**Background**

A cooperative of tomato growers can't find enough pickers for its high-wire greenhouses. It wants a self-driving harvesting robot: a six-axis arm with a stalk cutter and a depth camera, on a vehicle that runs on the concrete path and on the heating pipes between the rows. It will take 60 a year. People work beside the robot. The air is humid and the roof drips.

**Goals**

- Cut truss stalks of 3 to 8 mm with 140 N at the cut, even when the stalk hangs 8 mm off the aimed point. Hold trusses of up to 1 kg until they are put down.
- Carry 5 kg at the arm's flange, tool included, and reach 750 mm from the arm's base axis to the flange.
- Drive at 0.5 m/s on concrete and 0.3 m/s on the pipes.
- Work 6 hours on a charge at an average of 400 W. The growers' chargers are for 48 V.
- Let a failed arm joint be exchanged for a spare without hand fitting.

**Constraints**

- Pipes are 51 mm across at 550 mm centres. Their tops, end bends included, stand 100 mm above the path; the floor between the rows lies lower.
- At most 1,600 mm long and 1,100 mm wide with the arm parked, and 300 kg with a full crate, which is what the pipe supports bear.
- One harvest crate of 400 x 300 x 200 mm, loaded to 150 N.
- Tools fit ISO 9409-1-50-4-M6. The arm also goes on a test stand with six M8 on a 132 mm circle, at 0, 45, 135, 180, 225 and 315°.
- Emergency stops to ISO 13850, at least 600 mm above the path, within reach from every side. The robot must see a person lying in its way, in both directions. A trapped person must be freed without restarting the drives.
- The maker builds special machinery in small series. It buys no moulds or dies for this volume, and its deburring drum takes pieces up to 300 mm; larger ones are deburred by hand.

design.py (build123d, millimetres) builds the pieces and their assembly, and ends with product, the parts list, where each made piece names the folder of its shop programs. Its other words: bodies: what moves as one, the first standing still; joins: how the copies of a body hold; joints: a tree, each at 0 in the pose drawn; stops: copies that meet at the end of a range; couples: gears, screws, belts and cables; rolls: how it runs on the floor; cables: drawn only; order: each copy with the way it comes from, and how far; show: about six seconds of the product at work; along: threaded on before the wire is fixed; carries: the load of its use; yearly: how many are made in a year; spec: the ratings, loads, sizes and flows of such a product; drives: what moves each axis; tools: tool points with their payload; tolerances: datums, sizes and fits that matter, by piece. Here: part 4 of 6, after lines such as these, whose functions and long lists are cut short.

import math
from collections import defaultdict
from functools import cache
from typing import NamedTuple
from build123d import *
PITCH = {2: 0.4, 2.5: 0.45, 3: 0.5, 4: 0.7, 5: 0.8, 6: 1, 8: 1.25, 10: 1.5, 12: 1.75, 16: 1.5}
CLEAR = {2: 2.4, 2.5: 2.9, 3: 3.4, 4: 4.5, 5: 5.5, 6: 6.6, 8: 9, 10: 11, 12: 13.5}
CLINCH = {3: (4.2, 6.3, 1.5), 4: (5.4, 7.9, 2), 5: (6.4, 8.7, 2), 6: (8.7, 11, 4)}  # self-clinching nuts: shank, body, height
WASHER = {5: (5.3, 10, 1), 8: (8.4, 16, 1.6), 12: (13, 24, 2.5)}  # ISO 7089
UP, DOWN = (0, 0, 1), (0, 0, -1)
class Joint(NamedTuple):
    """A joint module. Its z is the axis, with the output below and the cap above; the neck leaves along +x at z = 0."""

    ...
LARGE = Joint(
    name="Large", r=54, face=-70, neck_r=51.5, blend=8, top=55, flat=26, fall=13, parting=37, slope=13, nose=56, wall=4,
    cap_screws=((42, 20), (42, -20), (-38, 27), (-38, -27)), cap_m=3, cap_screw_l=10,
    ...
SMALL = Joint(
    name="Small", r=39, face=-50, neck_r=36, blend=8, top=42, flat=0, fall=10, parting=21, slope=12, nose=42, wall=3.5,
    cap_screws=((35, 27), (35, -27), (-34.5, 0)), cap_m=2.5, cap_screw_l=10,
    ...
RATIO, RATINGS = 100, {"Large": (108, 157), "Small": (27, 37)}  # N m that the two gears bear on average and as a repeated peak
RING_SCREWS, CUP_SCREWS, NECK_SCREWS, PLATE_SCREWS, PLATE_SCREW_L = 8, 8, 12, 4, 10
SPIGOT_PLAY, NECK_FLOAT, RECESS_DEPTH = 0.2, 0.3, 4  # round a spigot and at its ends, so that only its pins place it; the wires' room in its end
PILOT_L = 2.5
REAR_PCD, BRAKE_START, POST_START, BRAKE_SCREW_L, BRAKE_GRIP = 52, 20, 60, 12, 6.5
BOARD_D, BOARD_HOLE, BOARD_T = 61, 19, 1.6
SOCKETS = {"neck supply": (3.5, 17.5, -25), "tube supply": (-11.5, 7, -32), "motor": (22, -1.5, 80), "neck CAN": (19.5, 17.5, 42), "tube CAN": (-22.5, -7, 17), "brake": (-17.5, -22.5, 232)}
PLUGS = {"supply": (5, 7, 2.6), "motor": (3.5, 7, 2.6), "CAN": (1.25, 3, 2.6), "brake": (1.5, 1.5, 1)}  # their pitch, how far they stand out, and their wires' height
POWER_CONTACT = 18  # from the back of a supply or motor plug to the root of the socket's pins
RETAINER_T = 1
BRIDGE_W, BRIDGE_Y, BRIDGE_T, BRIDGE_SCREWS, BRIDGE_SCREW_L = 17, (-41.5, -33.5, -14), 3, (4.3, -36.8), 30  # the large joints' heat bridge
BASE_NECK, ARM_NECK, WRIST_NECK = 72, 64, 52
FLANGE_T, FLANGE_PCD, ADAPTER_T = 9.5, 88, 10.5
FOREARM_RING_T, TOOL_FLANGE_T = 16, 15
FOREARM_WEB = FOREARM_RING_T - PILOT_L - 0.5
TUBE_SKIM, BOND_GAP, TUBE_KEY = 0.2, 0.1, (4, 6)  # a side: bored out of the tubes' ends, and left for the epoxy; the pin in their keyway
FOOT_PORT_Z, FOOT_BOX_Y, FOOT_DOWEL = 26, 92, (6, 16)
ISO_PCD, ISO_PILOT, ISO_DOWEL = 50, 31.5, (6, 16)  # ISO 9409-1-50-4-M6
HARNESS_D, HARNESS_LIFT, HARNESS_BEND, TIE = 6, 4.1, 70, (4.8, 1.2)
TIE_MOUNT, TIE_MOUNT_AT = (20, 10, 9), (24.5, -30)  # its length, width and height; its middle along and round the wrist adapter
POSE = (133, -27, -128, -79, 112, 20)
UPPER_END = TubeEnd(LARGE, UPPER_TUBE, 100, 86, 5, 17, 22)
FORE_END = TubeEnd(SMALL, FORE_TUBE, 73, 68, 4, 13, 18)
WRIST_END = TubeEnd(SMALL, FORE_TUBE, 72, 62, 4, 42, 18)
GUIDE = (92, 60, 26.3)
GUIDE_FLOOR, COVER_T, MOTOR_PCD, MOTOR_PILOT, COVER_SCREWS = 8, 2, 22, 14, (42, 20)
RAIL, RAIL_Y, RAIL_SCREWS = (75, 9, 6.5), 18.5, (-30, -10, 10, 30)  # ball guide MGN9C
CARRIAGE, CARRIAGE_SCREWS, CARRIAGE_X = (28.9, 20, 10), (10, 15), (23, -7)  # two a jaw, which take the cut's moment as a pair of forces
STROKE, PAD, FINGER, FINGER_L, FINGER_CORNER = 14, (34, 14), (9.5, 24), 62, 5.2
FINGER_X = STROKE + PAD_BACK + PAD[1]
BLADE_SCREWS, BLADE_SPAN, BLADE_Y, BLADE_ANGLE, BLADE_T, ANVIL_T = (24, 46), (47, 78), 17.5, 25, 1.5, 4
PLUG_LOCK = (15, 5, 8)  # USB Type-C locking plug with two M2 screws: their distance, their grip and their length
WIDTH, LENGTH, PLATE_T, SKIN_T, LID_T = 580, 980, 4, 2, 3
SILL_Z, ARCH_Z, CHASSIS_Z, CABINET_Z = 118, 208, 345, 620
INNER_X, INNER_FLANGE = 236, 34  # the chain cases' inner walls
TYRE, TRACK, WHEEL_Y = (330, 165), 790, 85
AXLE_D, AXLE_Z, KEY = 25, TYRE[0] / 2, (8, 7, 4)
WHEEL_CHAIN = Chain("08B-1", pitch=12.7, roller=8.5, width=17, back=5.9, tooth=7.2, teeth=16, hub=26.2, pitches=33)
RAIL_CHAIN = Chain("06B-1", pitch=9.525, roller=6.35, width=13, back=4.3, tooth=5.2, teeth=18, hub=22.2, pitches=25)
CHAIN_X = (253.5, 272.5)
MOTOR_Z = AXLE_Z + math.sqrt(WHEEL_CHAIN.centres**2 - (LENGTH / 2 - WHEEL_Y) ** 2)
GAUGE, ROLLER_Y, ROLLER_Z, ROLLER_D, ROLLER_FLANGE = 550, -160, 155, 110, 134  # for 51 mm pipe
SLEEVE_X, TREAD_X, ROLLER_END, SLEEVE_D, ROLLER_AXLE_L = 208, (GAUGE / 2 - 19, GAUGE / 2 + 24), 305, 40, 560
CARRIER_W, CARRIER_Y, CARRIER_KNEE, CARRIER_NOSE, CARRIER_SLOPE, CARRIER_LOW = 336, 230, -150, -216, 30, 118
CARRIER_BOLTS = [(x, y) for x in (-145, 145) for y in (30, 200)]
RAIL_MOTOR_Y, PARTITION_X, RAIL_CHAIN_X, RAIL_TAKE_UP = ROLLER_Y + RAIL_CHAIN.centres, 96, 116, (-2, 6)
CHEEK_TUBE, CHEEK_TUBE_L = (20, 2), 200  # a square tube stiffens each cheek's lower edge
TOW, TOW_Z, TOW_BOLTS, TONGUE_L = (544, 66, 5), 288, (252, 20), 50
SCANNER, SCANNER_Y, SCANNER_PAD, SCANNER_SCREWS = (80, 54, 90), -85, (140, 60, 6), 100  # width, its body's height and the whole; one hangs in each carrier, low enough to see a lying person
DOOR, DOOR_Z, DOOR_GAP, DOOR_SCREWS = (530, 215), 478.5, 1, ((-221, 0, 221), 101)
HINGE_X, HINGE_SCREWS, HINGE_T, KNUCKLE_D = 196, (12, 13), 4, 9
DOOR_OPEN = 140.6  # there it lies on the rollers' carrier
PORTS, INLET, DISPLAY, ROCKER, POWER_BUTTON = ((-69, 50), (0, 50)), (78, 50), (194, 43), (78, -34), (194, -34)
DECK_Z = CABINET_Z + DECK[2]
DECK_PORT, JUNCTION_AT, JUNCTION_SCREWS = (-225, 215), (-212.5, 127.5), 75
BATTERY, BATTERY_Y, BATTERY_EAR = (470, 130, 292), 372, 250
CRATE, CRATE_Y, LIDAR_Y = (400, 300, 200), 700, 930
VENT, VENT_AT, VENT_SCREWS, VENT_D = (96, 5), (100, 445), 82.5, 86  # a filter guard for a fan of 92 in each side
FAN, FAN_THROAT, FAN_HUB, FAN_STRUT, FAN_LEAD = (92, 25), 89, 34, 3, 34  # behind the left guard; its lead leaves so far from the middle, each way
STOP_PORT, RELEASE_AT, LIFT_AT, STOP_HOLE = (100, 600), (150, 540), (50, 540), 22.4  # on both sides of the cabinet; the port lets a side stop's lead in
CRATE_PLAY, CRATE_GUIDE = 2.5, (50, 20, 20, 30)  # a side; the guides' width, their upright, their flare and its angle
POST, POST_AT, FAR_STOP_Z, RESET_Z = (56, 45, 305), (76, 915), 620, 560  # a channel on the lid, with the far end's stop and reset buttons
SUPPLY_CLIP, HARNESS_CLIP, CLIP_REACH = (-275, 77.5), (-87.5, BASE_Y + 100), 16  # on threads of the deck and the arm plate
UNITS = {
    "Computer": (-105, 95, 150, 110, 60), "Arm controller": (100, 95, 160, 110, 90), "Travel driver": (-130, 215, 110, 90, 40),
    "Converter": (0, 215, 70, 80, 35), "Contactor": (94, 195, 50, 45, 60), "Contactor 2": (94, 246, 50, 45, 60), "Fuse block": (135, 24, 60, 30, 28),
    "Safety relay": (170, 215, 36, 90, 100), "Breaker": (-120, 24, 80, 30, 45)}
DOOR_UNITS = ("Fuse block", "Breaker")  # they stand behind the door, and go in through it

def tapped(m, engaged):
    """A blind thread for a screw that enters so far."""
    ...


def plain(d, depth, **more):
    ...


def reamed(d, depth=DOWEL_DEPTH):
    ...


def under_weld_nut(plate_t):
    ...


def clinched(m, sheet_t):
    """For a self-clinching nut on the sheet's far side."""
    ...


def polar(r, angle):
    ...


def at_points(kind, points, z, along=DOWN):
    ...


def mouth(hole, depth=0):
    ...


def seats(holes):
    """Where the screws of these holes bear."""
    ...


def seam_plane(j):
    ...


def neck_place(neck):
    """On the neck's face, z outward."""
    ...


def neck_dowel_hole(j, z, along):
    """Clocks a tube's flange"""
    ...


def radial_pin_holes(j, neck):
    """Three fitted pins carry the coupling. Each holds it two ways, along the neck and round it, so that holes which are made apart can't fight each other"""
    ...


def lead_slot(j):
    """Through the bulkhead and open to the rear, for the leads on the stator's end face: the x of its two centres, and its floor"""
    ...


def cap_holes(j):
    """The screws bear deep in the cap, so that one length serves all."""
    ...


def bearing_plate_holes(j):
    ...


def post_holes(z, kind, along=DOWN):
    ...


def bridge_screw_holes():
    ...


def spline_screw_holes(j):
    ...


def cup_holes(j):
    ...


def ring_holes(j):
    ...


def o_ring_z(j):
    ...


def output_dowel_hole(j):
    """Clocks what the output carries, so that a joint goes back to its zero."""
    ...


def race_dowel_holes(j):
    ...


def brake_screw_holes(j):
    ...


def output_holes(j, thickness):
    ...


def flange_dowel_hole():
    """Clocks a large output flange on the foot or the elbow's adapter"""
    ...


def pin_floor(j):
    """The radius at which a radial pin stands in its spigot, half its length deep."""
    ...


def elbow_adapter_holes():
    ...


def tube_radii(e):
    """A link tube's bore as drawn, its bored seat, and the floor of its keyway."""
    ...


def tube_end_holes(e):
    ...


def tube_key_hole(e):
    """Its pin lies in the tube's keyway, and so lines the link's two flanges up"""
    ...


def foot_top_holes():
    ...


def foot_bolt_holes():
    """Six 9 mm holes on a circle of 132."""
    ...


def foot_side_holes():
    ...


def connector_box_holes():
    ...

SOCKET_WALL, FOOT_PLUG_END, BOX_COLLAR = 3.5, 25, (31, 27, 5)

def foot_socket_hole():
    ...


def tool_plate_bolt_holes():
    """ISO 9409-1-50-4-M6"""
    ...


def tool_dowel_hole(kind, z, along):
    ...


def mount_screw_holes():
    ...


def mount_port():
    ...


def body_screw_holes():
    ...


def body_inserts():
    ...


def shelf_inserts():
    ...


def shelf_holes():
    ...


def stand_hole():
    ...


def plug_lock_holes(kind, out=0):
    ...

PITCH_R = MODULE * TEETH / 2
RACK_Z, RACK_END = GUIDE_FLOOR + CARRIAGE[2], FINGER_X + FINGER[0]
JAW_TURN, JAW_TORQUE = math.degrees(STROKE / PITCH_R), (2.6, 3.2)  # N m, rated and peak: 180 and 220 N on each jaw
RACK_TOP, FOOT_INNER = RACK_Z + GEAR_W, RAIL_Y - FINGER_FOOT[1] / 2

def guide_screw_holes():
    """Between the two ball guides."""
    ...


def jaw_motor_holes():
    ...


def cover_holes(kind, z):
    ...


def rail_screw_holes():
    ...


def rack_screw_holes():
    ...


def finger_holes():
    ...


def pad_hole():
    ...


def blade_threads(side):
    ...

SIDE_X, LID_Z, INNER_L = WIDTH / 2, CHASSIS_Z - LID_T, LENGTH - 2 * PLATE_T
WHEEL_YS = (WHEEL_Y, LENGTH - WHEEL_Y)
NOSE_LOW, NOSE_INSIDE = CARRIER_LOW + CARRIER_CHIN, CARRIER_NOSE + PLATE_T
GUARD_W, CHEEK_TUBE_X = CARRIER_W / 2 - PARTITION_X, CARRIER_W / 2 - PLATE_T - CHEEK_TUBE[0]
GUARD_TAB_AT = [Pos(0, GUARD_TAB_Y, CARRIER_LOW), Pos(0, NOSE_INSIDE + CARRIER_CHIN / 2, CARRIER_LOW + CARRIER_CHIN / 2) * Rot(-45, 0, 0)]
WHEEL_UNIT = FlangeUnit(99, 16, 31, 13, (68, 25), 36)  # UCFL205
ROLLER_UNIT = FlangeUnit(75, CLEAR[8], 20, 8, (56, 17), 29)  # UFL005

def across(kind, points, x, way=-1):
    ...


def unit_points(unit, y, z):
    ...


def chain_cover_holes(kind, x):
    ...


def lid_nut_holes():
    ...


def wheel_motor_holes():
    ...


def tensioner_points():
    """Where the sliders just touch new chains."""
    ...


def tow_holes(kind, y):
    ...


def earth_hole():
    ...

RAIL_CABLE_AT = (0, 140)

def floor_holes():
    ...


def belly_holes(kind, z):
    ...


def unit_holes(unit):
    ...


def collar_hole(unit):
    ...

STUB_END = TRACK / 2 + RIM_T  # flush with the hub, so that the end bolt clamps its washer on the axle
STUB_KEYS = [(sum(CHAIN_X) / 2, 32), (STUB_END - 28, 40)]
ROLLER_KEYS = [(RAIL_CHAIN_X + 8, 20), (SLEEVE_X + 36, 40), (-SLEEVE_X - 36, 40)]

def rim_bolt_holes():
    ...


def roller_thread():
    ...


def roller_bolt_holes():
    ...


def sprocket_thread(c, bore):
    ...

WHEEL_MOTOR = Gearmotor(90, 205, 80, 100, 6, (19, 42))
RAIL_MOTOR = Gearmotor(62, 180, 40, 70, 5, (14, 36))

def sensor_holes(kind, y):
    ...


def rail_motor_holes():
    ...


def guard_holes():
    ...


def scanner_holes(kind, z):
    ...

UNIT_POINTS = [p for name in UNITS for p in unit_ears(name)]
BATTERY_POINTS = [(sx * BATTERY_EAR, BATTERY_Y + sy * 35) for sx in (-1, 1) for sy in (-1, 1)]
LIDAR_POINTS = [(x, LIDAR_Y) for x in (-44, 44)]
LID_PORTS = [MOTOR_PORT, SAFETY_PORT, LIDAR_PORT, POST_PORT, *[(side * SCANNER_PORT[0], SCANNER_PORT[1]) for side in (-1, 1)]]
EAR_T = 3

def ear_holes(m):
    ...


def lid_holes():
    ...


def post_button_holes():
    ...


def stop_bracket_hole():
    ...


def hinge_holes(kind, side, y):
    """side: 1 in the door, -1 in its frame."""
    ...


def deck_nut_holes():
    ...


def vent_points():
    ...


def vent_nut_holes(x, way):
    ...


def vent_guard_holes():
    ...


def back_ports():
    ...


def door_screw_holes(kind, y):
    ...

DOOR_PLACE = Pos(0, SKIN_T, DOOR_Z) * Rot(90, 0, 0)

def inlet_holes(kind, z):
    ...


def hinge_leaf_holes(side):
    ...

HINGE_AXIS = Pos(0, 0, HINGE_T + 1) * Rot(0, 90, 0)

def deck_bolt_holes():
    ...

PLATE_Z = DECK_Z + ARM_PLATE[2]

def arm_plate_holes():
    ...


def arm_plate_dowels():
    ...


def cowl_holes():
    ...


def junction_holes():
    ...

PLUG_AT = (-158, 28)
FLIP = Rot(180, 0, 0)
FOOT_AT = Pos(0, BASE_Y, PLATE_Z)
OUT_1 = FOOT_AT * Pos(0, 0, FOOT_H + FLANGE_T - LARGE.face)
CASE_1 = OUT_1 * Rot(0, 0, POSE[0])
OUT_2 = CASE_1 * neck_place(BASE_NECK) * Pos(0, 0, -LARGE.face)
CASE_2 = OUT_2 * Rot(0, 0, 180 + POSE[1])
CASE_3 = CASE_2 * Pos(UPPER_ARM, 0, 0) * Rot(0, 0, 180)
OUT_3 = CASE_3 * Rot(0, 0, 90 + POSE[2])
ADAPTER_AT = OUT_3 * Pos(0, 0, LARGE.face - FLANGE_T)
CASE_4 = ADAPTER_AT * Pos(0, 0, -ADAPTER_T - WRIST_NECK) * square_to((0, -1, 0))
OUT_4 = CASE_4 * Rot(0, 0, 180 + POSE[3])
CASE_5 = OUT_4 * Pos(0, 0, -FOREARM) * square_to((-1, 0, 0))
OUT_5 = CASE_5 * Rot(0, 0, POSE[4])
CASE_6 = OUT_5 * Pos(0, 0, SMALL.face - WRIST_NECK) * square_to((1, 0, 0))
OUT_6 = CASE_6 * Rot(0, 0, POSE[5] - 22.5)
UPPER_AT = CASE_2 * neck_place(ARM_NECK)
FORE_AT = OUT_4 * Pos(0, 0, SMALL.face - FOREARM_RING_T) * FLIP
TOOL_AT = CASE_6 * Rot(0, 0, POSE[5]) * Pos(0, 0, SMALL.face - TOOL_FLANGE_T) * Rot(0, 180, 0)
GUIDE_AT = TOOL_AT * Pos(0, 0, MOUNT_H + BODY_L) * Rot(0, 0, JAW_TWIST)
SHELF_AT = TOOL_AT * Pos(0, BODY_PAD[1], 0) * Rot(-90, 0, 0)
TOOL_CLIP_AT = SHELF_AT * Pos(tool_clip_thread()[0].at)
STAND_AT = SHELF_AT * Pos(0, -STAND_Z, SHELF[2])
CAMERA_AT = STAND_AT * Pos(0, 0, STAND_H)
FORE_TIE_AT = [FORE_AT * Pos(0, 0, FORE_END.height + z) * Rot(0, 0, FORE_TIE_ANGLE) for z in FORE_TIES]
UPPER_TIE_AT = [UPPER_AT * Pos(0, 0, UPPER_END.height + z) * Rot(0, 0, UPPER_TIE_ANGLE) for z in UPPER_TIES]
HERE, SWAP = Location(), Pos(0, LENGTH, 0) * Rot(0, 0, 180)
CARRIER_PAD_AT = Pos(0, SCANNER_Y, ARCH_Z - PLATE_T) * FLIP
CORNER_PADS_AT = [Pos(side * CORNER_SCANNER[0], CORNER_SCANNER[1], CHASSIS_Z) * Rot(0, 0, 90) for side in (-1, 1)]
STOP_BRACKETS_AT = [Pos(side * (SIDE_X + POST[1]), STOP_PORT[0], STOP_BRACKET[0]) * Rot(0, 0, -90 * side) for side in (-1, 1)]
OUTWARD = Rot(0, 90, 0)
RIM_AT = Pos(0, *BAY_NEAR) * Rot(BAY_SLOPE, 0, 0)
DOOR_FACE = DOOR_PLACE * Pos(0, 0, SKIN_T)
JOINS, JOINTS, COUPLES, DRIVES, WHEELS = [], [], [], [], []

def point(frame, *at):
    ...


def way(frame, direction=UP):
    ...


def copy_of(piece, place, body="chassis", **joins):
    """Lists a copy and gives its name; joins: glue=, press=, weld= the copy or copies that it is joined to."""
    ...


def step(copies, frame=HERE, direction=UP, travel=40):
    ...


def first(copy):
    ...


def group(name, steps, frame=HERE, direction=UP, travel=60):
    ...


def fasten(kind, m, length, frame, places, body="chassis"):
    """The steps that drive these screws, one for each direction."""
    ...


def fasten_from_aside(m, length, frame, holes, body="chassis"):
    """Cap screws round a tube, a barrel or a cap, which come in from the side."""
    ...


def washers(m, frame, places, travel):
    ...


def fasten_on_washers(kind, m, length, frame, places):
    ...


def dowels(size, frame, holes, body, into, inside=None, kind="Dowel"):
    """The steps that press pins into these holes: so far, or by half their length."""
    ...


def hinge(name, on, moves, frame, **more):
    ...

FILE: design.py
def joint_module(number, name, j, piece, case, out, limit):
    """Gives the steps that build a joint up to its output face, and those that close it once its wires are in.

    The first two joints carry their housing, the others their output."""
    before, after = ("chassis" if number == 1 else f"link {number - 1}"), f"link {number}"
    carrier, driven = (after, before) if number < 3 else (before, after)
    spinning, size = f"{name} rotor", j.name

    def fixed(part, at=HERE, **joins):
        return copy_of(f"{size} {part}", case * at, carrier, **joins)

    def turning(part, at=HERE, **joins):
        return copy_of(f"{size} {part}", case * at, spinning, **joins)

    def output(part, **joins):
        return copy_of(f"{size} {part}", out, driven, **joins)

    def ball_bearing(z, seat):
        """Pressed on the ground shaft, and set in its seat with retaining compound."""
        return [fixed("bearing outer ring", Pos(0, 0, z), glue=seat), turning("bearing inner ring", Pos(0, 0, z), press=shaft)]

    housing, shaft, plate = copy_of(piece, case, carrier), turning("motor shaft"), fixed("bearing plate")
    stator, rotor = fixed("stator", glue=housing), turning("rotor", glue=shaft)
    wave, cup, race = turning("wave generator", glue=shaft), output("flexspline"), output("inner race")
    tube, depth = output("cable tube", glue=race), j.bulkhead_z - j.face
    steps = [
        first(housing),
        step(stator, case, DOWN, depth),
        # The rotor goes in with its bearing plate, on a mandrel through the hollow shaft: the plate's pilot holds it off the stator, and leads the rear bearing into its seat.
        *group(spinning, [first(shaft), step(rotor, case, DOWN), step(ball_bearing(j.hub_z - j.ball[2], plate), case, DOWN), step(ball_bearing(j.rear_z, housing), case),
                          step(turning("tube bush", press=shaft), case, UP, 10),
                          *group(f"{name} plate", [first(plate), step(fixed("shaft seal", press=plate), case, UP, 15)], case, DOWN, 40)], case, DOWN, depth + 20),
        *fasten("Cap screw", j.plate_m, PLATE_SCREW_L, case, seats(bearing_plate_holes(j)), carrier),
        step(wave, case, DOWN, depth),
        # The two splines are meshed on the bench, in sight and with the cup round. They go in together, and the cam enters the cup last while the motor's shaft is turned slowly.
        *group(f"{name} output", [
            first([fixed("outer race"), race]), *dowels(j.dowel, out, race_dowel_holes(j), driven, race, j.dowel[1] - j.cup_boss),
            *dowels(j.dowel, out, output_dowel_hole(j), driven, race),
            step(cup, case), *fasten("Cap screw", j.cup_m, j.cup_screw_l, out, seats(cup_holes(j)), driven), step(tube, case, UP, 60),
            *group(f"{name} spline", [first(fixed("spline carrier")), step(fixed("circular spline"), case),
                                      *fasten("Cap screw", j.spline_m, j.spline_screw_l, case, seats(spline_screw_holes(j)), carrier)], case, UP, depth + 25),
            {"put": [fixed("O-ring", Pos(0, 0, o_ring_z(j)))], "in_place": "opened"}], case, DOWN, depth + 25),
        *fasten("Cap screw", j.ring_m, j.ring_screw_l, case, seats(ring_holes(j)), carrier),
        step([fixed("brake"), turning("brake disc")], case),
        *fasten("Cap screw", 3, BRAKE_SCREW_L, case, seats(brake_screw_holes(j)), carrier),
        step(turning("motor encoder ring", glue=shaft), case),
        step(output("output encoder ring", glue=tube), case),
        step([copy_of("Low standoff", case * mouth(h), carrier) for h in post_holes(j.brake_z, tapped(3, 5))], case),
        step(copy_of("Drive board", case * Pos(0, 0, j.board_z), carrier), case),
        step([copy_of("High standoff", case * mouth(h), carrier) for h in post_holes(j.board_z + BOARD_T, tapped(3, 5))], case)]
    if j is LARGE:
        bridge = copy_of("Heat bridge", case, carrier)
        steps += [*group(f"{name} heat bridge", [first(bridge), step(copy_of("Gap pad", case, carrier, glue=bridge), case, DOWN)], case),
                  *fasten("Cap screw", 3, BRIDGE_SCREW_L, case, seats(bridge_screw_holes()), carrier)]
    closing = [
        step(copy_of("Wire retainer", case * Pos(0, 0, j.retainer_z), carrier), case),
        *fasten("Button screw", 3, 5, case, seats(post_holes(j.retainer_z + RETAINER_T, plain(CLEAR[3], RETAINER_T))), carrier),
        step(fixed("gasket", Location(seam_plane(j))), case),
        step(fixed("cap"), case),
        *fasten("Cap screw", j.cap_m, j.cap_screw_l, case, seats(cap_holes(j)), carrier)]
    if name == "wrist":  # its cap faces the arm
        closing[-1] = {"put": closing[-1]["put"], "path": [way(case, (0, 0, 50)), (300, 0, 0)]}
    # The range lies about the upright arm. The controller holds base and wrists to half a turn each way, for the harness's sake, and keeps the arm off the vehicle and off itself.
    pose = POSE[number - 1]
    hinge(name, before, after, case, range=[-limit - pose, limit - pose])
    hinge(spinning, carrier, spinning, case)
    COUPLES.append({"follows": spinning, "drive": name, "ratio": RATIO if number < 3 else -RATIO, "between": [wave, cup], "unit": True})
    DRIVES.append({"joint": name, "by": [stator, rotor], "rated": RATINGS[size][0], "peak": RATINGS[size][1], "speed": 180, "brake": True})
    return steps, closing


def cable_bush(hole, at, body, into):
    return step(copy_of(f"Cable bush {hole:g}", at, body, press=into), at, UP, 14)


def on_output(piece, j, out, body, thickness, bore_l=None):
    """bore_l: where wires leave the piece's bore, if any do."""
    at = out * Pos(0, 0, j.face)
    name = copy_of(piece, at, body)
    bush = [cable_bush(j.tube_d + 1, at * Pos(0, 0, -bore_l) * FLIP, body, name)] if bore_l else []
    return [step(name, at, DOWN), *fasten("Cap screw", j.output_m, j.output_screw_l, at, seats(output_holes(j, thickness)), body), *bush]


def neck_coupling(j, case, neck, body, housing, band):
    """A screw through each hollow pin draws it onto its seat in the spigot; its head lies in the neck's hole, and doesn't bear on the neck."""
    (d, _, length), holes = j.radial_pin, radial_pin_holes(j, neck)
    depth = j.band_r - pin_floor(j)
    steps = [*dowels((d, length), case, holes, body, housing, depth, "Hollow pin"), *fasten("Button screw", j.neck_m, j.radial_l, case, [mouth(h, depth - length) for h in holes], body)]
    return [*[{**s, "travel": depth + j.radial_l} for s in steps], {"put": [copy_of(band, case * neck_place(neck), body)], "in_place": "opened"}]


def link_tube(name, body, *ends):
    """ends: (piece, its sizes, its place); the tube is bonded onto both with epoxy."""
    flanges, steps = [], []
    for k, (piece, e, at) in enumerate(ends):
        flanges.append(copy_of(piece, at, body))
        _, seat, floor = tube_radii(e)
        key_depth = seat - BOND_GAP + TUBE_KEY[1] - (floor - 0.15)
        steps.append([first(flanges[k]), *dowels(TUBE_KEY, at, tube_key_hole(e), body, flanges[k], key_depth), *dowels(e.joint.dowel, at, neck_dowel_hole(e.joint, 0, UP), body, flanges[k])])
    _, e, at = ends[0]
    tube = copy_of(name, at * Pos(0, 0, e.height), body, glue=flanges)
    return tube, [*steps[0], step(tube, at), *group(f"{name} end".lower(), steps[1], at)]


def flange_screws(e, at, body):
    return fasten_from_aside(e.joint.neck_m, 12 if e.joint is LARGE else 10, at, tube_end_holes(e), body)


def large_output(out, body):
    steps = on_output("Output flange", LARGE, out, body, FLANGE_T, FLANGE_T + PILOT_L)
    return steps + dowels(LARGE.dowel, out * Pos(0, 0, LARGE.face), flange_dowel_hole(), body, steps[0]["put"][0])


def arm():
    """Each joint is closed when the next one is on, and the wires between them are plugged in."""
    elbow_at, wrist_at = CASE_3 * neck_place(ARM_NECK), CASE_5 * neck_place(WRIST_NECK)
    mount_at = wrist_at * Rot(0, 0, TIE_MOUNT_AT[1])
    upper, upper_steps = link_tube("Upper arm tube", "link 2", ("Upper arm flange", UPPER_END, UPPER_AT), ("Upper arm flange", UPPER_END, elbow_at))
    fore, fore_steps = link_tube("Forearm tube", "link 4", ("Forearm flange", FORE_END, FORE_AT), ("Wrist adapter", WRIST_END, wrist_at))
    built, closed = zip(
        joint_module(1, "base", LARGE, "Base housing", CASE_1, OUT_1, 180), joint_module(2, "shoulder", LARGE, "Arm housing", CASE_2, OUT_2, 175),
        joint_module(3, "elbow", LARGE, "Arm housing", CASE_3, OUT_3, 160), joint_module(4, "forearm roll", SMALL, "Wrist housing", CASE_4, OUT_4, 180),
        joint_module(5, "wrist", SMALL, "Forearm housing", CASE_5, OUT_5, 180), joint_module(6, "flange", SMALL, "Wrist housing", CASE_6, OUT_6, 180))
    return [
        *dowels(FOOT_DOWEL, HERE, arm_plate_dowels(), "chassis", "Arm plate-1"),
        *group("base joint", [
            *built[0], *large_output(OUT_1, "chassis"),
            step(copy_of("Foot", FOOT_AT), HERE, DOWN), *fasten("Cap screw", 4, 16, FOOT_AT, seats(foot_top_holes())),
            cable_bush(16, FOOT_AT * mouth(foot_side_holes()[0], 0.05), "chassis", "Foot-1"),
            *group("connector", [first(copy_of("Connector box", FOOT_AT)), step(copy_of("Socket nut", FOOT_AT * mouth(foot_socket_hole(), SOCKET_WALL + 4)), HERE, (0, 1, 0), 60),
                                 step(copy_of("Foot socket", FOOT_AT * mouth(foot_socket_hole())), HERE, (0, -1, 0))], HERE, (0, -1, 0)),
            *fasten("Cap screw", 3, 8, FOOT_AT, seats(connector_box_holes()))]),
        *fasten_from_aside(8, 16, FOOT_AT, foot_bolt_holes()), step(copy_of("Foot plug", FOOT_AT * mouth(foot_socket_hole())), HERE, (0, -1, 0), 15),
        *group("shoulder joint", [*built[1], *on_output("Shoulder spigot", LARGE, OUT_2, "link 1", LARGE.spigot_l, LARGE.spigot_l - RECESS_DEPTH)], OUT_2),
        *neck_coupling(LARGE, CASE_1, BASE_NECK, "link 1", "Base housing-1", "Large band"), *closed[0],
        *group("upper arm", upper_steps, UPPER_AT), *flange_screws(UPPER_END, UPPER_AT, "link 2"),
        *group("elbow joint", [
            *built[2], *large_output(OUT_3, "link 3"),
            step(copy_of("Elbow adapter", ADAPTER_AT, "link 3"), OUT_3, DOWN), *fasten("Cap screw", 4, 12, ADAPTER_AT, seats(elbow_adapter_holes()), "link 3")], UPPER_AT),
        *flange_screws(UPPER_END, elbow_at, "link 2"), *closed[1],
        *group("forearm joint", [*built[3], *on_output("Forearm ring", SMALL, OUT_4, "link 4", FOREARM_WEB, FOREARM_WEB)], OUT_3, DOWN),
        *neck_coupling(SMALL, CASE_4, WRIST_NECK, "link 3", "Wrist housing-1", "Blue band"), *closed[2],
        *group("forearm", fore_steps, FORE_AT), *flange_screws(FORE_END, FORE_AT, "link 4"),
        *group("wrist joint", [*built[4], *on_output("Wrist spigot", SMALL, OUT_5, "link 5", SMALL.spigot_l, SMALL.spigot_l - RECESS_DEPTH)], FORE_AT),
        *flange_screws(WRIST_END, wrist_at, "link 4"), *closed[3],
        *group("flange joint", [*built[5], *on_output("Tool flange", SMALL, OUT_6, "link 6", TOOL_FLANGE_T)], OUT_5, DOWN),
        *neck_coupling(SMALL, CASE_6, WRIST_NECK, "link 5", "Wrist housing-2", "Small band"), *closed[4], *closed[5],
        step(copy_of("Tie mount", mount_at, "link 4", glue="Wrist adapter-1"), mount_at, (1, 0, 0), 10),
        {"put": [copy_of("Upper arm tie", at, "link 2", tie=upper) for at in UPPER_TIE_AT], "in_place": "tied"},
        {"put": [copy_of("Forearm tie", at, "link 4", tie=fore) for at in FORE_TIE_AT], "in_place": "tied"}]


def inserts(m, frame, holes, body, into):
    return [step(copy_of(f"Insert M{m}", frame * mouth(h), body, press=into), frame * mouth(h), UP, 10) for h in holes]


def jaw(name, at, side, rack, pinion):
    """side: 1 for the jaw with the blade, -1 for that with the anvil, which sits on its finger's other seat."""
    top = at * Pos(0, 0, RACK_TOP)
    cutter, thickness, screw_l = ("Blade", BLADE_T, 8) if side > 0 else ("Anvil", ANVIL_T, 10)
    cutter_at = top * Location(Plane.XZ.offset(-BLADE_Y - thickness if side > 0 else BLADE_Y))
    JOINTS.append({"name": name, "type": "slide", "on": "link 6", "moves": name, "at": point(at, sum(CARRIAGE_X) / 2, RAIL_Y, GUIDE_FLOOR + RAIL[2]), "axis": way(at, (-1, 0, 0)), "range": [0, STROKE]})
    COUPLES.append({"follows": name, "drive": "jaw drive", "ratio": math.radians(PITCH_R), "between": [rack, pinion]})
    return [
        *group(name, [first(copy_of("Finger", top, name)), step(copy_of(cutter, cutter_at, name), top, (0, side, 0)),
                      *fasten("Button screw", 4, screw_l, top, [mouth(h, -thickness) for h in blade_threads(side)], name)], at),
        *fasten("Cap screw", 3, 16, top, seats(finger_holes()), name),
        step(copy_of("Pad", top * Pos(FINGER_X, 0, FINGER_L) * Rot(0, -90, 0), name), at),
        *fasten("Cap screw", 4, 10, top, seats(pad_hole()), name)]


def picking_tool():
    """It is built on the bench, and goes on its plate as one."""
    hand, port_at = "link 6", TOOL_AT * mouth(mount_port()[0])
    body, shaft = copy_of("Tool body", TOOL_AT, hand), copy_of("Jaw motor shaft", GUIDE_AT, "jaw drive")
    motor, pinion = copy_of("Jaw motor", GUIDE_AT, hand), copy_of("Pinion", GUIDE_AT * Pos(0, 0, GUIDE_FLOOR + 0.05), "jaw drive")
    jaws = [("near jaw", GUIDE_AT, 1), ("far jaw", GUIDE_AT * Rot(0, 0, 180), -1)]
    guides = [[copy_of("Jaw rail", at * Pos(0, 0, GUIDE_FLOOR), hand), *[copy_of("Jaw carriage", at * Pos(x, 0, GUIDE_FLOOR), name) for x in CARRIAGE_X]] for name, at, _ in jaws]
    racks = [copy_of("Rack", at * Pos(0, 0, RACK_Z), name) for name, at, _ in jaws]
    hinge("jaw drive", hand, "jaw drive", GUIDE_AT, range=[0, JAW_TURN])
    DRIVES.append({"joint": "jaw drive", "by": [motor, shaft], "rated": JAW_TORQUE[0], "peak": JAW_TORQUE[1], "speed": 175})
    tool = [
        first(copy_of("Tool mount", TOOL_AT, hand)), step(copy_of("Tool socket", port_at, hand), port_at, UP, 10),
        *group("tool body", [first(body), *inserts(4, TOOL_AT, body_inserts(), hand, body), *inserts(3, TOOL_AT, shelf_inserts(), hand, body)], TOOL_AT),
        *fasten("Cap screw", 4, 16, TOOL_AT, seats(body_screw_holes()), hand),
        *group("jaw guide", [first(copy_of("Jaw guide", GUIDE_AT, hand)), step([motor, shaft], GUIDE_AT, DOWN), *fasten("Cap screw", 3, 10, GUIDE_AT, seats(jaw_motor_holes()), hand),
                             *[step(pair, GUIDE_AT) for pair in guides], *fasten("Cap screw", 3, 8, GUIDE_AT, seats(rail_screw_holes()), hand)], GUIDE_AT, UP, 90),
        *fasten("Cap screw", 4, 10, GUIDE_AT, seats(guide_screw_holes()), hand),
        step(pinion, GUIDE_AT), step(racks, GUIDE_AT), *[s for name, at, _ in jaws for s in fasten("Cap screw", 3, 6, at * Pos(0, 0, RACK_Z), seats(rack_screw_holes()), name)],
        step(copy_of("Jaw cover", GUIDE_AT * Pos(0, 0, GUIDE[2]), hand), GUIDE_AT),
        *fasten("Button screw", 3, 8, GUIDE_AT, seats(cover_holes(plain(CLEAR[3], COVER_T), GUIDE[2] + COVER_T)), hand),
        *[s for (name, at, side), rack in zip(jaws, racks) for s in jaw(name, at, side, rack, pinion)],
        *group("camera", [first(copy_of("Camera shelf", SHELF_AT, hand)), step(copy_of("Camera stand", STAND_AT, hand), STAND_AT),
                          *fasten("Sunk screw", 5, 12, SHELF_AT, seats(stand_hole()), hand), step(copy_of("Camera", CAMERA_AT, hand), STAND_AT)], SHELF_AT),
        *fasten("Cap screw", 3, 10, SHELF_AT, seats(shelf_holes()), hand)]
    return [
        *dowels(ISO_DOWEL, TOOL_AT, tool_dowel_hole(reamed(ISO_DOWEL[0]), 0, DOWN), hand, "Tool flange-1", 7),
        step(copy_of("Tool plate", TOOL_AT, hand), TOOL_AT), *fasten("Cap screw", 6, 16, TOOL_AT, seats(tool_plate_bolt_holes()), hand),
        *group("tool", tool, TOOL_AT), *fasten_from_aside(4, 10, TOOL_AT, mount_screw_holes(), hand),
        step(copy_of("Tool plug", port_at, hand), port_at, UP, 10), step(copy_of("Camera plug", CAMERA_AT, hand), CAMERA_AT, (-1, 0, 0), 10),
        *fasten("Cap screw", 2, PLUG_LOCK[2], CAMERA_AT, seats(plug_lock_holes(plain(CLEAR[2], PLUG_LOCK[1]), PLUG_LOCK[1])), hand),
        *p_clip("Harness clip", TOOL_CLIP_AT, hand)]


def weld_nuts(plate, frame, holes):
    """Projection-welded to the plate's far side."""
    places = [frame * mouth(h, h.depth) * FLIP for h in holes]
    return step([copy_of("Weld nut M8", at, weld=plate) for at in places], places[0], UP, 12)


def clinch_nuts(m, plate, holes, frame=HERE, body="chassis"):
    """Pressed into the sheet's far side."""
    places = [frame * mouth(h, h.depth) * FLIP for h in holes]
    return step([copy_of(f"Clinch nut M{m}", at, body, press=plate) for at in places], places[0], UP, 10)


def weld_studs(plate, frame, x, heading):
    """For the wheels' bearing units, whose holes centre on the studs' weld collars."""
    places = [frame * Pos(x, *p) * Rot(0, 90 * heading, 0) for y in WHEEL_YS for p in unit_points(WHEEL_UNIT, y, AXLE_Z)]
    return step([copy_of("Weld stud M12", at, weld=plate) for at in places], places[0], UP, 12)


def chassis():
    """MAG-welded, then powder-coated."""
    floor = copy_of("Floor", HERE)
    ribs = [copy_of("Floor rib", at, weld=floor) for at in (HERE, SWAP)]
    steps, walls = [first(floor), weld_nuts(floor, HERE, floor_holes()),
                    clinch_nuts(5, floor, belly_holes(clinched(5, LID_T), ARCH_Z)), step(ribs)], []
    for name, at in (("right", HERE), ("left", SWAP)):
        inner = copy_of("Inner plate", at, weld=[floor, *ribs])
        side = copy_of("Side plate", at, weld=inner)
        walls += [inner, side]
        steps += [*group(f"{name} inner plate", [first(inner), weld_studs(inner, at, INNER_X, -1), clinch_nuts(6, inner, lid_nut_holes(), at)], at, (1, 0, 0)),
                  *group(f"{name} side plate", [first(side), weld_studs(side, at, SIDE_X, 1)], at, (1, 0, 0))]
    for name, at in (("near", HERE), ("far", SWAP)):
        end = copy_of("End plate", at, weld=[floor, *walls])
        steps += group(f"{name} end plate", [first(end), weld_nuts(end, at, tow_holes(under_weld_nut(PLATE_T), 0) + earth_hole())], at, (0, -1, 0))
    return steps


def bearing_unit(unit, piece, at, body, travel):
    put, places = step([copy_of(f"{piece} flange", at), copy_of(f"{piece} insert", at, body)], at, UP, travel), seats(unit_holes(unit))
    if unit is ROLLER_UNIT:
        return [put, *fasten("Bolt", 8, 20, at, places)]
    return [put, washers(12, at, places, 20), step([copy_of("Nut M12", at * place * Pos(0, 0, WASHER[12][2])) for place in places], at, UP, 20)]


def locked(unit, at, body):
    return fasten("Set screw", 6, 6, at, [mouth(h, 0.01) for h in collar_hole(unit)], body)


def sprocket_screw(c, bore, at, body):
    return fasten("Set screw", 5, 6, at, [mouth(h, 0.01) for h in sprocket_thread(c, bore)], body)


def end_bolt(at, body):
    """Keeps a hub on its axle; at: the hub's end."""
    return [step(copy_of("Hub washer", at, body), at), *fasten("Bolt", 10, 20, at, [Pos(0, 0, 4)], body)]


def gearmotor(piece, sprocket, g, c, at, reach, name, ratings):
    """The motor with its sprocket, as a group; reach: from its face to the first row of teeth."""
    motor, shaft, wheel_at = copy_of(piece, at), copy_of(f"{piece} shaft", at, name), at * Pos(0, 0, reach)
    wheel = copy_of(sprocket, wheel_at, name)
    hinge(name, "chassis", name, at)
    DRIVES.append({"joint": name, "by": [motor, shaft], "brake": True, **ratings})
    return wheel, {"group": name, "steps": [first([motor, shaft]), step(wheel, at, UP, 30), *sprocket_screw(c, g.shaft[0], wheel_at, name)]}


def chain(piece, at, toward, follower, wheels, driver):
    """Laid on open, and closed with its connecting link. toward: the motor's place, seen from the driven sprocket."""
    belt = copy_of(piece, at * Rot(0, 0, math.degrees(math.atan2(toward[1], toward[0])) - 90))
    COUPLES.append({"follows": follower, "drive": driver, "between": wheels, "belt": belt})
    return {"put": [belt], "in_place": "wound"}


def key(length, at, z, body):
    return step(copy_of(f"Key {length}", at * Pos(0, 0, z), body), at, (-1, 0, 0), 6)


def wheel_drive(side, frame):
    driver = f"{side} motor"
    pinion, motor = gearmotor("Wheel motor", "Double sprocket", WHEEL_MOTOR, WHEEL_CHAIN, frame * Pos(INNER_X, LENGTH / 2, MOTOR_Z) * OUTWARD, CHAIN_X[0] - INNER_X, driver, {"rated": 90, "peak": 180, "speed": 225})
    steps = [motor, {"put": [f"@{driver}"], "path": [way(frame, (-46, 0, 0)), way(frame, (0, 95, 0)), way(frame, (-40, 0, 0)), (0, 0, -220)]}, *fasten("Button screw", 6, 16, frame, seats(wheel_motor_holes()))]
    wheels = []
    for row, y in enumerate(WHEEL_YS):
        name, at = f"{side} wheel {row + 1}", frame * Pos(0, y, AXLE_Z) * OUTWARD
        inner, outer, row_at = at * Pos(0, 0, INNER_X) * FLIP, at * Pos(0, 0, SIDE_X), at * Pos(0, 0, CHAIN_X[row])
        sprocket_at, rim_at = (row_at * FLIP if row else row_at), at * Pos(0, 0, TRACK / 2)
        sprocket, tyre = copy_of("Wheel sprocket", sprocket_at, name), copy_of("Tyre", rim_at, name)
        steps += [
            *bearing_unit(WHEEL_UNIT, "Wheel bearing", inner, name, 40), step(sprocket, HERE, UP, 230),
            *group(f"{name} axle", [first(copy_of("Stub axle", at, name)), key(STUB_KEYS[0][1], at, STUB_KEYS[0][0], name)], at, UP, 100),
            *bearing_unit(WHEEL_UNIT, "Wheel bearing", outer, name, 115),
            key(STUB_KEYS[1][1], at, STUB_KEYS[1][0], name), step(copy_of("Wheel hub", at, name), at, UP, 80), *end_bolt(at * Pos(0, 0, STUB_END), name),
            *locked(WHEEL_UNIT, inner, name), *locked(WHEEL_UNIT, outer, name), *sprocket_screw(WHEEL_CHAIN, AXLE_D, sprocket_at, name),
            chain("Wheel chain", row_at, (AXLE_Z - MOTOR_Z, LENGTH / 2 - y), name, [sprocket, pinion], driver)]
        wheels += [step([copy_of("Rim", rim_at, name), tyre], at, UP, 100), *fasten("Bolt", 10, 20, rim_at, seats(rim_bolt_holes()), name)]
        hinge(name, "chassis", name, at)
        WHEELS.append([name, tyre])
    sliders = [Pos(INNER_X + PLATE_T, y, z) * OUTWARD for y, z in tensioner_points()]
    bolts = fasten_on_washers("Bolt", 8, 16, frame, [at * Pos(0, 0, -PLATE_T) * FLIP for at in sliders])
    steps += [step([copy_of("Chain tensioner", frame * at) for at in sliders], frame, (1, 0, 0), 60), *[{"put": s["put"], "path": [way(frame, (-60, 0, 0)), (0, 0, -200)]} for s in bolts],
              step(copy_of("Chain cover", frame), frame, (1, 0, 0)), *fasten("Button screw", 4, 6, frame, seats(chain_cover_holes(plain(CLEAR[4], SKIN_T), SIDE_X + SKIN_T)))]
    return steps + wheels


def scanner(pad_at):
    at = pad_at * Pos(0, 0, SCANNER_PAD[2])
    return [step(copy_of("Safety scanner", at), at, UP, 100), *fasten("Cap screw", 5, 8, at, seats(scanner_holes(plain(CLEAR[5], EAR_T), EAR_T)))]


def rail_carrier(end, frame, powered):
    """powered: the near one, which holds the rail motor."""
    name, at, half = f"{end} rollers", frame * Pos(0, ROLLER_Y, ROLLER_Z) * OUTWARD, CARRIER_W / 2
    hood = copy_of("Carrier hood", frame)
    steps, cheeks = [first(hood)], [copy_of("Carrier cheek", frame * Pos(x, 0, 0), weld=hood) for x in (half - PLATE_T, -half)]
    for cheek, heading in zip(cheeks, (-1, 1)):
        holes = across(under_weld_nut(PLATE_T), unit_points(ROLLER_UNIT, ROLLER_Y, ROLLER_Z), -heading * half, heading)
        tube = copy_of("Cheek tube", frame * Pos(-heading * (CHEEK_TUBE_X + CHEEK_TUBE[0] / 2), NOSE_INSIDE, CARRIER_LOW + CHEEK_TUBE[0] / 2) * Rot(-90, 0, 0), weld=cheek)
        steps += group(f"{end} cheek {heading + 2}", [first(cheek), weld_nuts(cheek, frame, holes), step(tube, frame, (heading, 0, 0))], HERE, DOWN)
    steps.append(step(copy_of("Scanner pad", frame * CARRIER_PAD_AT, weld=hood), HERE, DOWN))
    axle, sides = [first(copy_of("Roller axle", at, name))], (at * FLIP, at)
    units = [side * Pos(0, 0, half) for side in sides]
    drive, chains = [], []
    if powered:
        partition = copy_of("Carrier partition", frame * Pos(PARTITION_X, 0, 0), weld=hood)
        steps += [step(partition, HERE, DOWN, 100), step([copy_of("Guard tab", frame * place, weld=partition) for place in GUARD_TAB_AT], HERE, DOWN)]
        motor_at, sprocket_at = frame * Pos(PARTITION_X, RAIL_MOTOR_Y, ROLLER_Z) * OUTWARD, at * Pos(0, 0, RAIL_CHAIN_X)
        pinion, motor = gearmotor("Rail motor", "Rail motor sprocket", RAIL_MOTOR, RAIL_CHAIN, motor_at, RAIL_CHAIN_X - PARTITION_X, "rail motor", {"rated": 23, "peak": 40, "speed": 450})
        (unit, slide, screw), sprocket = motor["steps"], copy_of("Rail sprocket", sprocket_at, name)
        drive = [{**unit, "path": [way(frame, (-38, 0, 0)), (0, 0, -90)]}, *fasten_on_washers("Cap screw", 5, 12, frame * Pos(PARTITION_X, 0, 0), seats(rail_motor_holes())),
                 {"put": slide["put"], "path": [way(frame, (24, 0, 0)), (0, 0, -90)]}, screw, step(sprocket, HERE, DOWN, 90)]
        axle.append(key(ROLLER_KEYS[0][1], at, ROLLER_KEYS[0][0], name))
        chains = [*sprocket_screw(RAIL_CHAIN, AXLE_D, sprocket_at, name), chain("Rail chain", sprocket_at, (0, 1), name, [sprocket, pinion], "rail motor")]
    steps += [*bearing_unit(ROLLER_UNIT, "Roller bearing", units[0], name, 40), *drive, *group(f"{end} axle", axle, at, UP, 480),
              *bearing_unit(ROLLER_UNIT, "Roller bearing", units[1], name, 120), *chains]
    for side, unit_at in zip(sides, units):
        steps += [*locked(ROLLER_UNIT, unit_at, name), key(ROLLER_KEYS[1][1], side, ROLLER_KEYS[1][0], name), step(copy_of("Roller hub", side, name), side, UP, 80),
                  *end_bolt(side * Pos(0, 0, ROLLER_AXLE_L / 2), name), *fasten("Set screw", 8, 8, side, [mouth(h, -0.49) for h in roller_thread()], name),
                  step(copy_of("Rail roller", side, name), side), *fasten("Bolt", 8, 55, side, seats(roller_bolt_holes()), name)]
    steps += scanner(frame * CARRIER_PAD_AT)
    steps += [step(copy_of("Rail sensor", frame), frame, (0, -1, 0)), *fasten("Cap screw", 4, 16, frame, seats(sensor_holes(plain(CLEAR[4], 12), CARRIER_NOSE - 12)))]
    hinge(name, "chassis", name, at)
    bar = copy_of("Tow bar", frame)
    return [
        step(copy_of("Grommet", frame * Pos(*RAIL_CABLE_AT, ARCH_Z + LID_T)), HERE, UP, 10),
        *group(f"{end} carrier", steps, HERE, DOWN, 120), *fasten("Bolt", 8, 16, frame, seats(at_points(plain(CLEAR[8], PLATE_T), CARRIER_BOLTS, ARCH_Z - PLATE_T, UP))),
        *group(f"{end} tow bar", [first(bar), step(copy_of("Tow tongue", frame, weld=bar), frame, (0, -1, 0))], frame, (0, -1, 0)),
        *fasten_on_washers("Bolt", 8, 20, frame, seats(tow_holes(plain(CLEAR[8], TOW[2]), -TOW[2]))), *fasten("Bolt", 8, 12, frame, seats(earth_hole()))]


def undercovers():
    return [step([copy_of("Chain guard", HERE), copy_of("Belly plate", HERE)], HERE, DOWN, 100), *fasten("Button screw", 4, 6, HERE, seats(guard_holes())),
            *fasten("Button screw", 5, 8, HERE, seats(belly_holes(plain(CLEAR[5], SKIN_T), ARCH_Z - SKIN_T)))]


def panel_button(piece, at, thickness):
    return [step(copy_of(piece, at), at, UP, 45), step(copy_of("Panel nut", at * Pos(0, 0, -thickness) * FLIP), at, DOWN, 42)]


def cabinet():
    """TIG-welded on the chassis lid, then powder-coated; the far end's two buttons go in last."""
    lid = copy_of("Chassis lid", HERE)
    sides = [copy_of("Cabinet side", Pos(x, 0, 0), weld=lid) for x in (-SIDE_X, SIDE_X - SKIN_T)]
    hood, back, wall = (copy_of(piece, HERE, weld=[lid, *sides]) for piece in ("Cabinet hood", "Cabinet back", "Bay wall"))
    jamb, post_at = copy_of("Door jamb", HERE, weld=hood), Pos(*POST_AT, CHASSIS_Z)
    stop_at, reset_at = (post_at * mouth(h) for h in post_button_holes())
    guides = [Pos(0, CRATE_Y, CHASSIS_Z) * Rot(0, 0, 90 * k) * Pos(side * (CRATE[k % 2] / 2 - 40), -CRATE[1 - k % 2] / 2 - CRATE_PLAY) for k in range(4) for side in (-1, 1)]
    return [first(lid), clinch_nuts(5, lid, ear_holes(5)), clinch_nuts(6, lid, ear_holes(6)),
            step(sides[0]), *group("right side", [first(sides[1]), clinch_nuts(4, sides[1], vent_nut_holes(SIDE_X, -1))]), step(back, HERE, (0, 1, 0)),
            *group("cabinet hood", [first(hood), clinch_nuts(6, hood, deck_nut_holes()), clinch_nuts(4, hood, hinge_holes(clinched(4, SKIN_T), -1, 0)),
                                    *group("door jamb", [first(jamb), clinch_nuts(4, jamb, door_screw_holes(clinched(4, SKIN_T), SKIN_T))], HERE, (0, 1, 0))], HERE, UP, 400),
            step(wall, HERE, (0, 1, 0)), step(copy_of("Bay rim", RIM_AT, weld=[wall, *sides])), step([copy_of("Crate guide", at, weld=lid) for at in guides]),
            step([copy_of("Scanner pad", at, weld=lid) for at in CORNER_PADS_AT]), step(copy_of("Button post", post_at, weld=lid)),
            *[step(copy_of("Stop bracket", at, weld=side), at, (0, 1, 0)) for at, side in zip(STOP_BRACKETS_AT, sides)],
            *panel_button("Stop button", stop_at, SKIN_T), *panel_button("Reset button", reset_at, SKIN_T)]

def vent(side):
    """The right guard's screws go into clinch nuts; the left one's pass through the wall and the fan."""
    at = Pos(side * SIDE_X, *VENT_AT) * Rot(0, side * 90, 0)
    steps = [step(copy_of("Vent guard", at), at), *fasten("Button screw", 4, 10 if side > 0 else 40, at, seats(vent_guard_holes()))]
    if side < 0:
        inside = at * Pos(0, 0, -SKIN_T) * FLIP
        steps += [step(copy_of("Cabinet fan", inside), inside), step([copy_of("Nut M4", inside * Pos(x, y, FAN[1])) for x, y in vent_points()], inside, UP, 10)]
    return steps


def ear_screws(m, points):
    return fasten("Cap screw", m, EAR_T + LID_T + CLINCH[m][2], HERE, [Pos(x, y, CHASSIS_Z + EAR_T) for x, y in points])


def door():
    """It folds down on two friction hinges, once its three screws are out."""
    leaf, hinges = copy_of("Door", DOOR_PLACE, "door"), [DOOR_FACE * Pos(x, -DOOR[1] / 2) for x in (-HINGE_X, HINGE_X)]
    fittings = [*[copy_of(piece, DOOR_FACE * Pos(*at), "door", snap=leaf) for piece, at in (*[("Blanking plug", at) for at in PORTS], ("Display", DISPLAY), ("Rocker switch", ROCKER))],
                copy_of("Charging inlet", DOOR_FACE * Pos(*INLET), "door"), copy_of("Power button", DOOR_FACE * Pos(*POWER_BUTTON), "door")]
    pairs = [[copy_of("Hinge frame leaf", at), copy_of("Hinge door leaf", at, "door")] for at in hinges]
    steps = group("door", [
        first(leaf), clinch_nuts(4, leaf, hinge_holes(clinched(4, SKIN_T), 1, 0), HERE, "door"), clinch_nuts(3, leaf, inlet_holes(clinched(3, SKIN_T), SKIN_T), DOOR_PLACE, "door"),
        step(fittings, DOOR_FACE), *fasten("Button screw", 3, 8, DOOR_FACE, seats(inlet_holes(plain(CLEAR[3], 3), 3)), "door"),
        step(copy_of("Button nut", DOOR_PLACE * Pos(*POWER_BUTTON) * FLIP, "door"), DOOR_FACE, DOWN), *[step(pair, DOOR_FACE) for pair in pairs],
        *[s for at in hinges for s in fasten("Button screw", 4, 8, at, seats(hinge_leaf_holes(1)), "door")]], DOOR_FACE)
    steps += [s for at in hinges for s in fasten("Button screw", 4, 8, at, seats(hinge_leaf_holes(-1)))]
    undone = {f"door screw {k}": round(360 * 6 / PITCH[4]) for k in (1, 2, 3)}
    for (name, turn), seat in zip(undone.items(), seats(door_screw_holes(plain(CLEAR[4], SKIN_T), 0))):
        steps += fasten("Button screw", 4, 6, HERE, [seat], name)
        JOINTS.append({"name": name, "type": "screw", "on": "chassis", "moves": name, "at": point(seat), "axis": way(seat), "pitch": PITCH[4], "range": [0, turn], "comes_out": True})
    hinge("door", "chassis", "door", hinges[0] * HINGE_AXIS, range=[0, DOOR_OPEN], after=undone, holds_by=pairs[0])
    return steps


def p_clip(piece, at, body="chassis"):
    return [step(copy_of(piece, at, body), at), *fasten("Button screw", 6, 10, at, [Pos(0, 0, 2)], body)]


def vehicle():
    battery_at, sensor_at = Pos(0, BATTERY_Y, CHASSIS_Z), Pos(*JUNCTION_AT, DECK_Z)
    units = {name: copy_of(name.removesuffix(" 2"), Pos(x, y, CHASSIS_Z)) for name, (x, y, *_) in UNITS.items()}
    fuses = {"put": [units.pop(name) for name in DOOR_UNITS], "path": [(0, 0, 40), (0, -100, 0)]}
    buttons = [*[("Stop button", at * mouth(stop_bracket_hole()[0])) for at in STOP_BRACKETS_AT],
               *[("Release button", Pos(side * SIDE_X, *at) * Rot(0, side * 90, 0)) for side, at in ((1, RELEASE_AT), (-1, RELEASE_AT), (-1, LIFT_AT))]]
    stop_ports = [Pos(side * (SIDE_X - SKIN_T), *STOP_PORT) * Rot(0, -side * 90, 0) for side in (-1, 1)]
    return [
        *chassis(), *wheel_drive("right", HERE), *wheel_drive("left", SWAP), *rail_carrier("near", HERE, True), *rail_carrier("far", SWAP, False), *undercovers(),
        *group("cabinet", cabinet()), *fasten("Cap screw", 6, 12, HERE, seats(lid_holes())),
        step([copy_of("Grommet", Pos(x, y, CHASSIS_Z)) for x, y in LID_PORTS], HERE, UP, 10),
        step([copy_of("Wall grommet", mouth(h)) for h in back_ports()], HERE, (0, 1, 0), 10),
        *[step(copy_of("Wall grommet", at), at, UP, 10) for at in stop_ports],
        step(copy_of("Blanking plug", Pos(SIDE_X, *LIFT_AT) * OUTWARD, snap="Cabinet side-2"), HERE, (1, 0, 0)),
        fuses, step(list(units.values()), HERE, UP, 280), *ear_screws(5, UNIT_POINTS),
        *[s for piece, at in buttons for s in panel_button(piece, at, SKIN_T)], *vent(1), *vent(-1), *[s for at in CORNER_PADS_AT for s in scanner(at)],
        step([copy_of("Battery", battery_at), copy_of("Battery plug", battery_at * Pos(*PLUG_AT, BATTERY[2]), press="Battery-1")], HERE, UP, 420), *ear_screws(6, BATTERY_POINTS),
        step(copy_of("Lidar", Pos(0, LIDAR_Y, CHASSIS_Z))), *ear_screws(5, LIDAR_POINTS), *door(),
        step(copy_of("Deck", HERE)), *fasten("Cap screw", 6, 12, HERE, seats(deck_bolt_holes())), step(copy_of("Deck grommet", Pos(*DECK_PORT, DECK_Z)), HERE, UP, 16),
        step(copy_of("Arm plate", HERE)), *fasten("Cap screw", 6, 20, HERE, seats(arm_plate_holes())),
        step(copy_of("Cowl", HERE)), *fasten("Button screw", 6, 12, HERE, seats(cowl_holes())),
        step(copy_of("Climate sensor", sensor_at)), *fasten("Button screw", 6, 12, sensor_at, seats(junction_holes())),
        *p_clip("Supply clip", Pos(*SUPPLY_CLIP, DECK_Z)), *p_clip("Harness clip", Pos(*HARNESS_CLIP, PLATE_Z) * Rot(0, 0, 90)),
        step(copy_of("Crate", Pos(0, CRATE_Y, CHASSIS_Z), rests="Chassis lid-1"))]


ORDER = [*vehicle(), *arm(), *picking_tool()]


# ================================================================ cables
def route(stops, bend):
    """The points of a cable that is laid from corner to corner, (body, point), and rounds each with this radius if there is room."""
    points = [Vector(p) for _, p in stops]
    legs = [b - a for a, b in zip(points, points[1:])]
    wanted = [0, *[bend * math.tan(math.radians(a.get_angle(b)) / 2) + 0.5 for a, b in zip(legs, legs[1:])], 0]
    through = []
    for k, leg in enumerate(legs):
        heading, share = leg.normalized(), leg.length / (wanted[k] + wanted[k + 1] or 1)
        ends = [(stops[k][0], points[k] + heading * wanted[k] * min(share, 1)), (stops[k + 1][0], points[k + 1] - heading * wanted[k + 1] * min(share, 1))]
        if share < 1.1:
            ends = [ends[k == len(legs) - 1]] if k in (0, len(legs) - 1) and len(legs) > 1 else ends[:1]
        through += [[body, tuple(round(v, 2) for v in p), tuple(round(v, 4) for v in heading)] for body, p in ends]
    return through


def cable(d, finish, stops, bend=None):
    return {"d": d, "finish": finish, "through": route(stops, bend or 3.3 * d)}


def on_chassis(*points):
    return [("chassis", p) for p in points]


class Module(NamedTuple):
    j: Joint
    case: Location
    carrier: str
    driven: str
    neck: float

    def at(self, *points):
        return [(self.carrier, point(self.case, *p)) for p in points]

    def plug(self, name, pole=0, out=0):
        """Where a wire leaves a plug on the board, or so far on; pole: in pitches to the left of its middle."""
        (x, y, heading), (pitch, length, height) = SOCKETS[name], PLUGS[name.split()[-1]]
        return point(Pos(x, y) * Rot(0, 0, heading), length + out, pole * pitch, self.j.board_z + BOARD_T + height)

    @property
    def gap(self):
        """Between the brake and the wall."""
        return 38.5 if self.j is LARGE else 33.8

    def down_the_gap(self, wire):
        """From a neck's plug; wire: 0 and 1 for the supply's plus and minus, 2 for the CAN pair. The supply passes over the motor's plug."""
        low = self.j.floor_z + (4 if self.j is LARGE else 3.5)
        if wire == 2:
            start = self.plug("neck CAN")
            return [start, (*polar(self.gap, SOCKETS["neck CAN"][2]), start[2]), (*polar(self.gap, 36), low + 2), (*polar(self.gap, 13), low)]
        start, angle = self.plug("neck supply", 0.5 - wire), (-9, -15)[wire]
        high = start[2] + 4.2
        return [self.plug("neck supply", 0.5 - wire, -POWER_CONTACT), self.plug("neck supply", 0.5 - wire, 3), (start[0] + 9, start[1] - 8, high), (*polar(self.gap, angle), high), (*polar(self.gap, angle), low)]

    def to_neck(self, wire):
        """Out through a neck that carries a link's tube."""
        corners = self.down_the_gap(wire)
        _, y, low = corners[-1]
        return self.at(*corners, (self.j.r - 7 if self.j is LARGE else self.j.r + 3, y, low - 5), (self.neck + 10, y / 2, low - 10))

    def to_spigot(self, wire):
        """Down to the axis of a neck that takes a spigot."""
        corners = self.down_the_gap(wire)
        _, y, low = corners[-1]
        return self.at(*corners, *[(self.spigot_corner, y, low - 5)] * (self.j is LARGE))

    @property
    def spigot_corner(self):
        return self.j.r - 7 if self.j is LARGE else self.gap

    def to_tube(self, wire, beyond=18):
        """Through the hollow shaft, and so far past the output face."""
        start = self.plug("tube CAN") if wire == 2 else self.plug("tube supply", 0.5 - wire, -POWER_CONTACT)
        x, y, _ = point(Rot(0, 0, SOCKETS["tube supply"][2]), *IN_TUBE[wire], 0)
        return [*self.at(start, (x, y, start[2])), (self.driven, point(self.case, x, y, self.j.face - beyond))]


IN_TUBE = ((1.2, 2.5), (1.2, -2.5), (3.3, 0))
BUS_ASIDE = (-2.5, 0, 2.5)
MODULES = [Module(LARGE, CASE_1, "link 1", "chassis", BASE_NECK), Module(LARGE, CASE_2, "link 2", "link 1", ARM_NECK), Module(LARGE, CASE_3, "link 2", "link 3", ARM_NECK),
           Module(SMALL, CASE_4, "link 3", "link 4", WRIST_NECK), Module(SMALL, CASE_5, "link 4", "link 5", WRIST_NECK), Module(SMALL, CASE_6, "link 5", "link 6", WRIST_NECK)]
RED, DARK, GREY, PAIR = "#c0281e plastic", "black plastic", "#8b8e93 plastic", "#2f7d3a plastic"


def bus(wire):
    """One wire's runs from the foot's socket to the first board, and from board to board."""
    (one, two, three, four, five, six), aside = MODULES, BUS_ASIDE[wire]

    def coupled(output, housing, between=0):
        return output.to_tube(wire, between + housing.neck - housing.spigot_corner) + housing.to_spigot(wire)[::-1]

    socket = on_chassis(point(FOOT_AT, aside, -FOOT_BOX_Y + 8, FOOT_PORT_Z), point(FOOT_AT, aside, 0, FOOT_PORT_Z))
    return [socket + one.to_tube(wire)[::-1], coupled(two, one), two.to_neck(wire) + three.to_neck(wire)[::-1],
            coupled(three, four, FLANGE_T + ADAPTER_T), four.to_tube(wire) + five.to_neck(wire)[::-1], coupled(five, six)]


def motor_lead(m, phase, d):
    """From the stator's end face out through its slot, and up past the brake."""
    j, angle, y, end = m.j, 32 - 4.5 * phase, (1.05 - 1.05 * phase) * d, m.plug("motor", 1 - phase, -POWER_CONTACT)
    rise = [(lead_slot(j)[0], y, j.stator_z), (m.gap - 1, y, j.bulkhead_z - 1), (m.gap, y, j.floor_z + 4 + (2 - phase)), (*polar(m.gap, angle), j.board_z - 6)]
    return m.at(*rise, (*polar(m.gap, angle), end[2]), m.plug("motor", 1 - phase, 4), end)


def brake_lead(m, pole):
    start, far = m.plug("brake", pole), m.plug("brake", pole, 3.8)
    under = [(*m.plug("brake", pole, out)[:2], m.j.brake_z + z) for out, z in ((3.8, 2.6), (-3.5, 2.6), (-6.5, 0))]
    return m.at(start, far, *under)


def bus_end(m):
    return m.at(*[m.plug("tube CAN", pole, out) for pole, out in ((-0.5, 0), (-0.5, 4), (-3, 7), (0, 13), (3, 7), (0.5, 4), (0.5, 0))])


def through_tool_clip(side):
    """Back along the tool, and round its mount."""
    x = CLIP_REACH + side * HARNESS_D / 2
    return [("link 6", point(TOOL_CLIP_AT, x + out, back, HARNESS_D / 2 + 1)) for out, back in ((0, -30 - 10 * (side > 0)), (0, -7), (0, 7), (3, 40))]
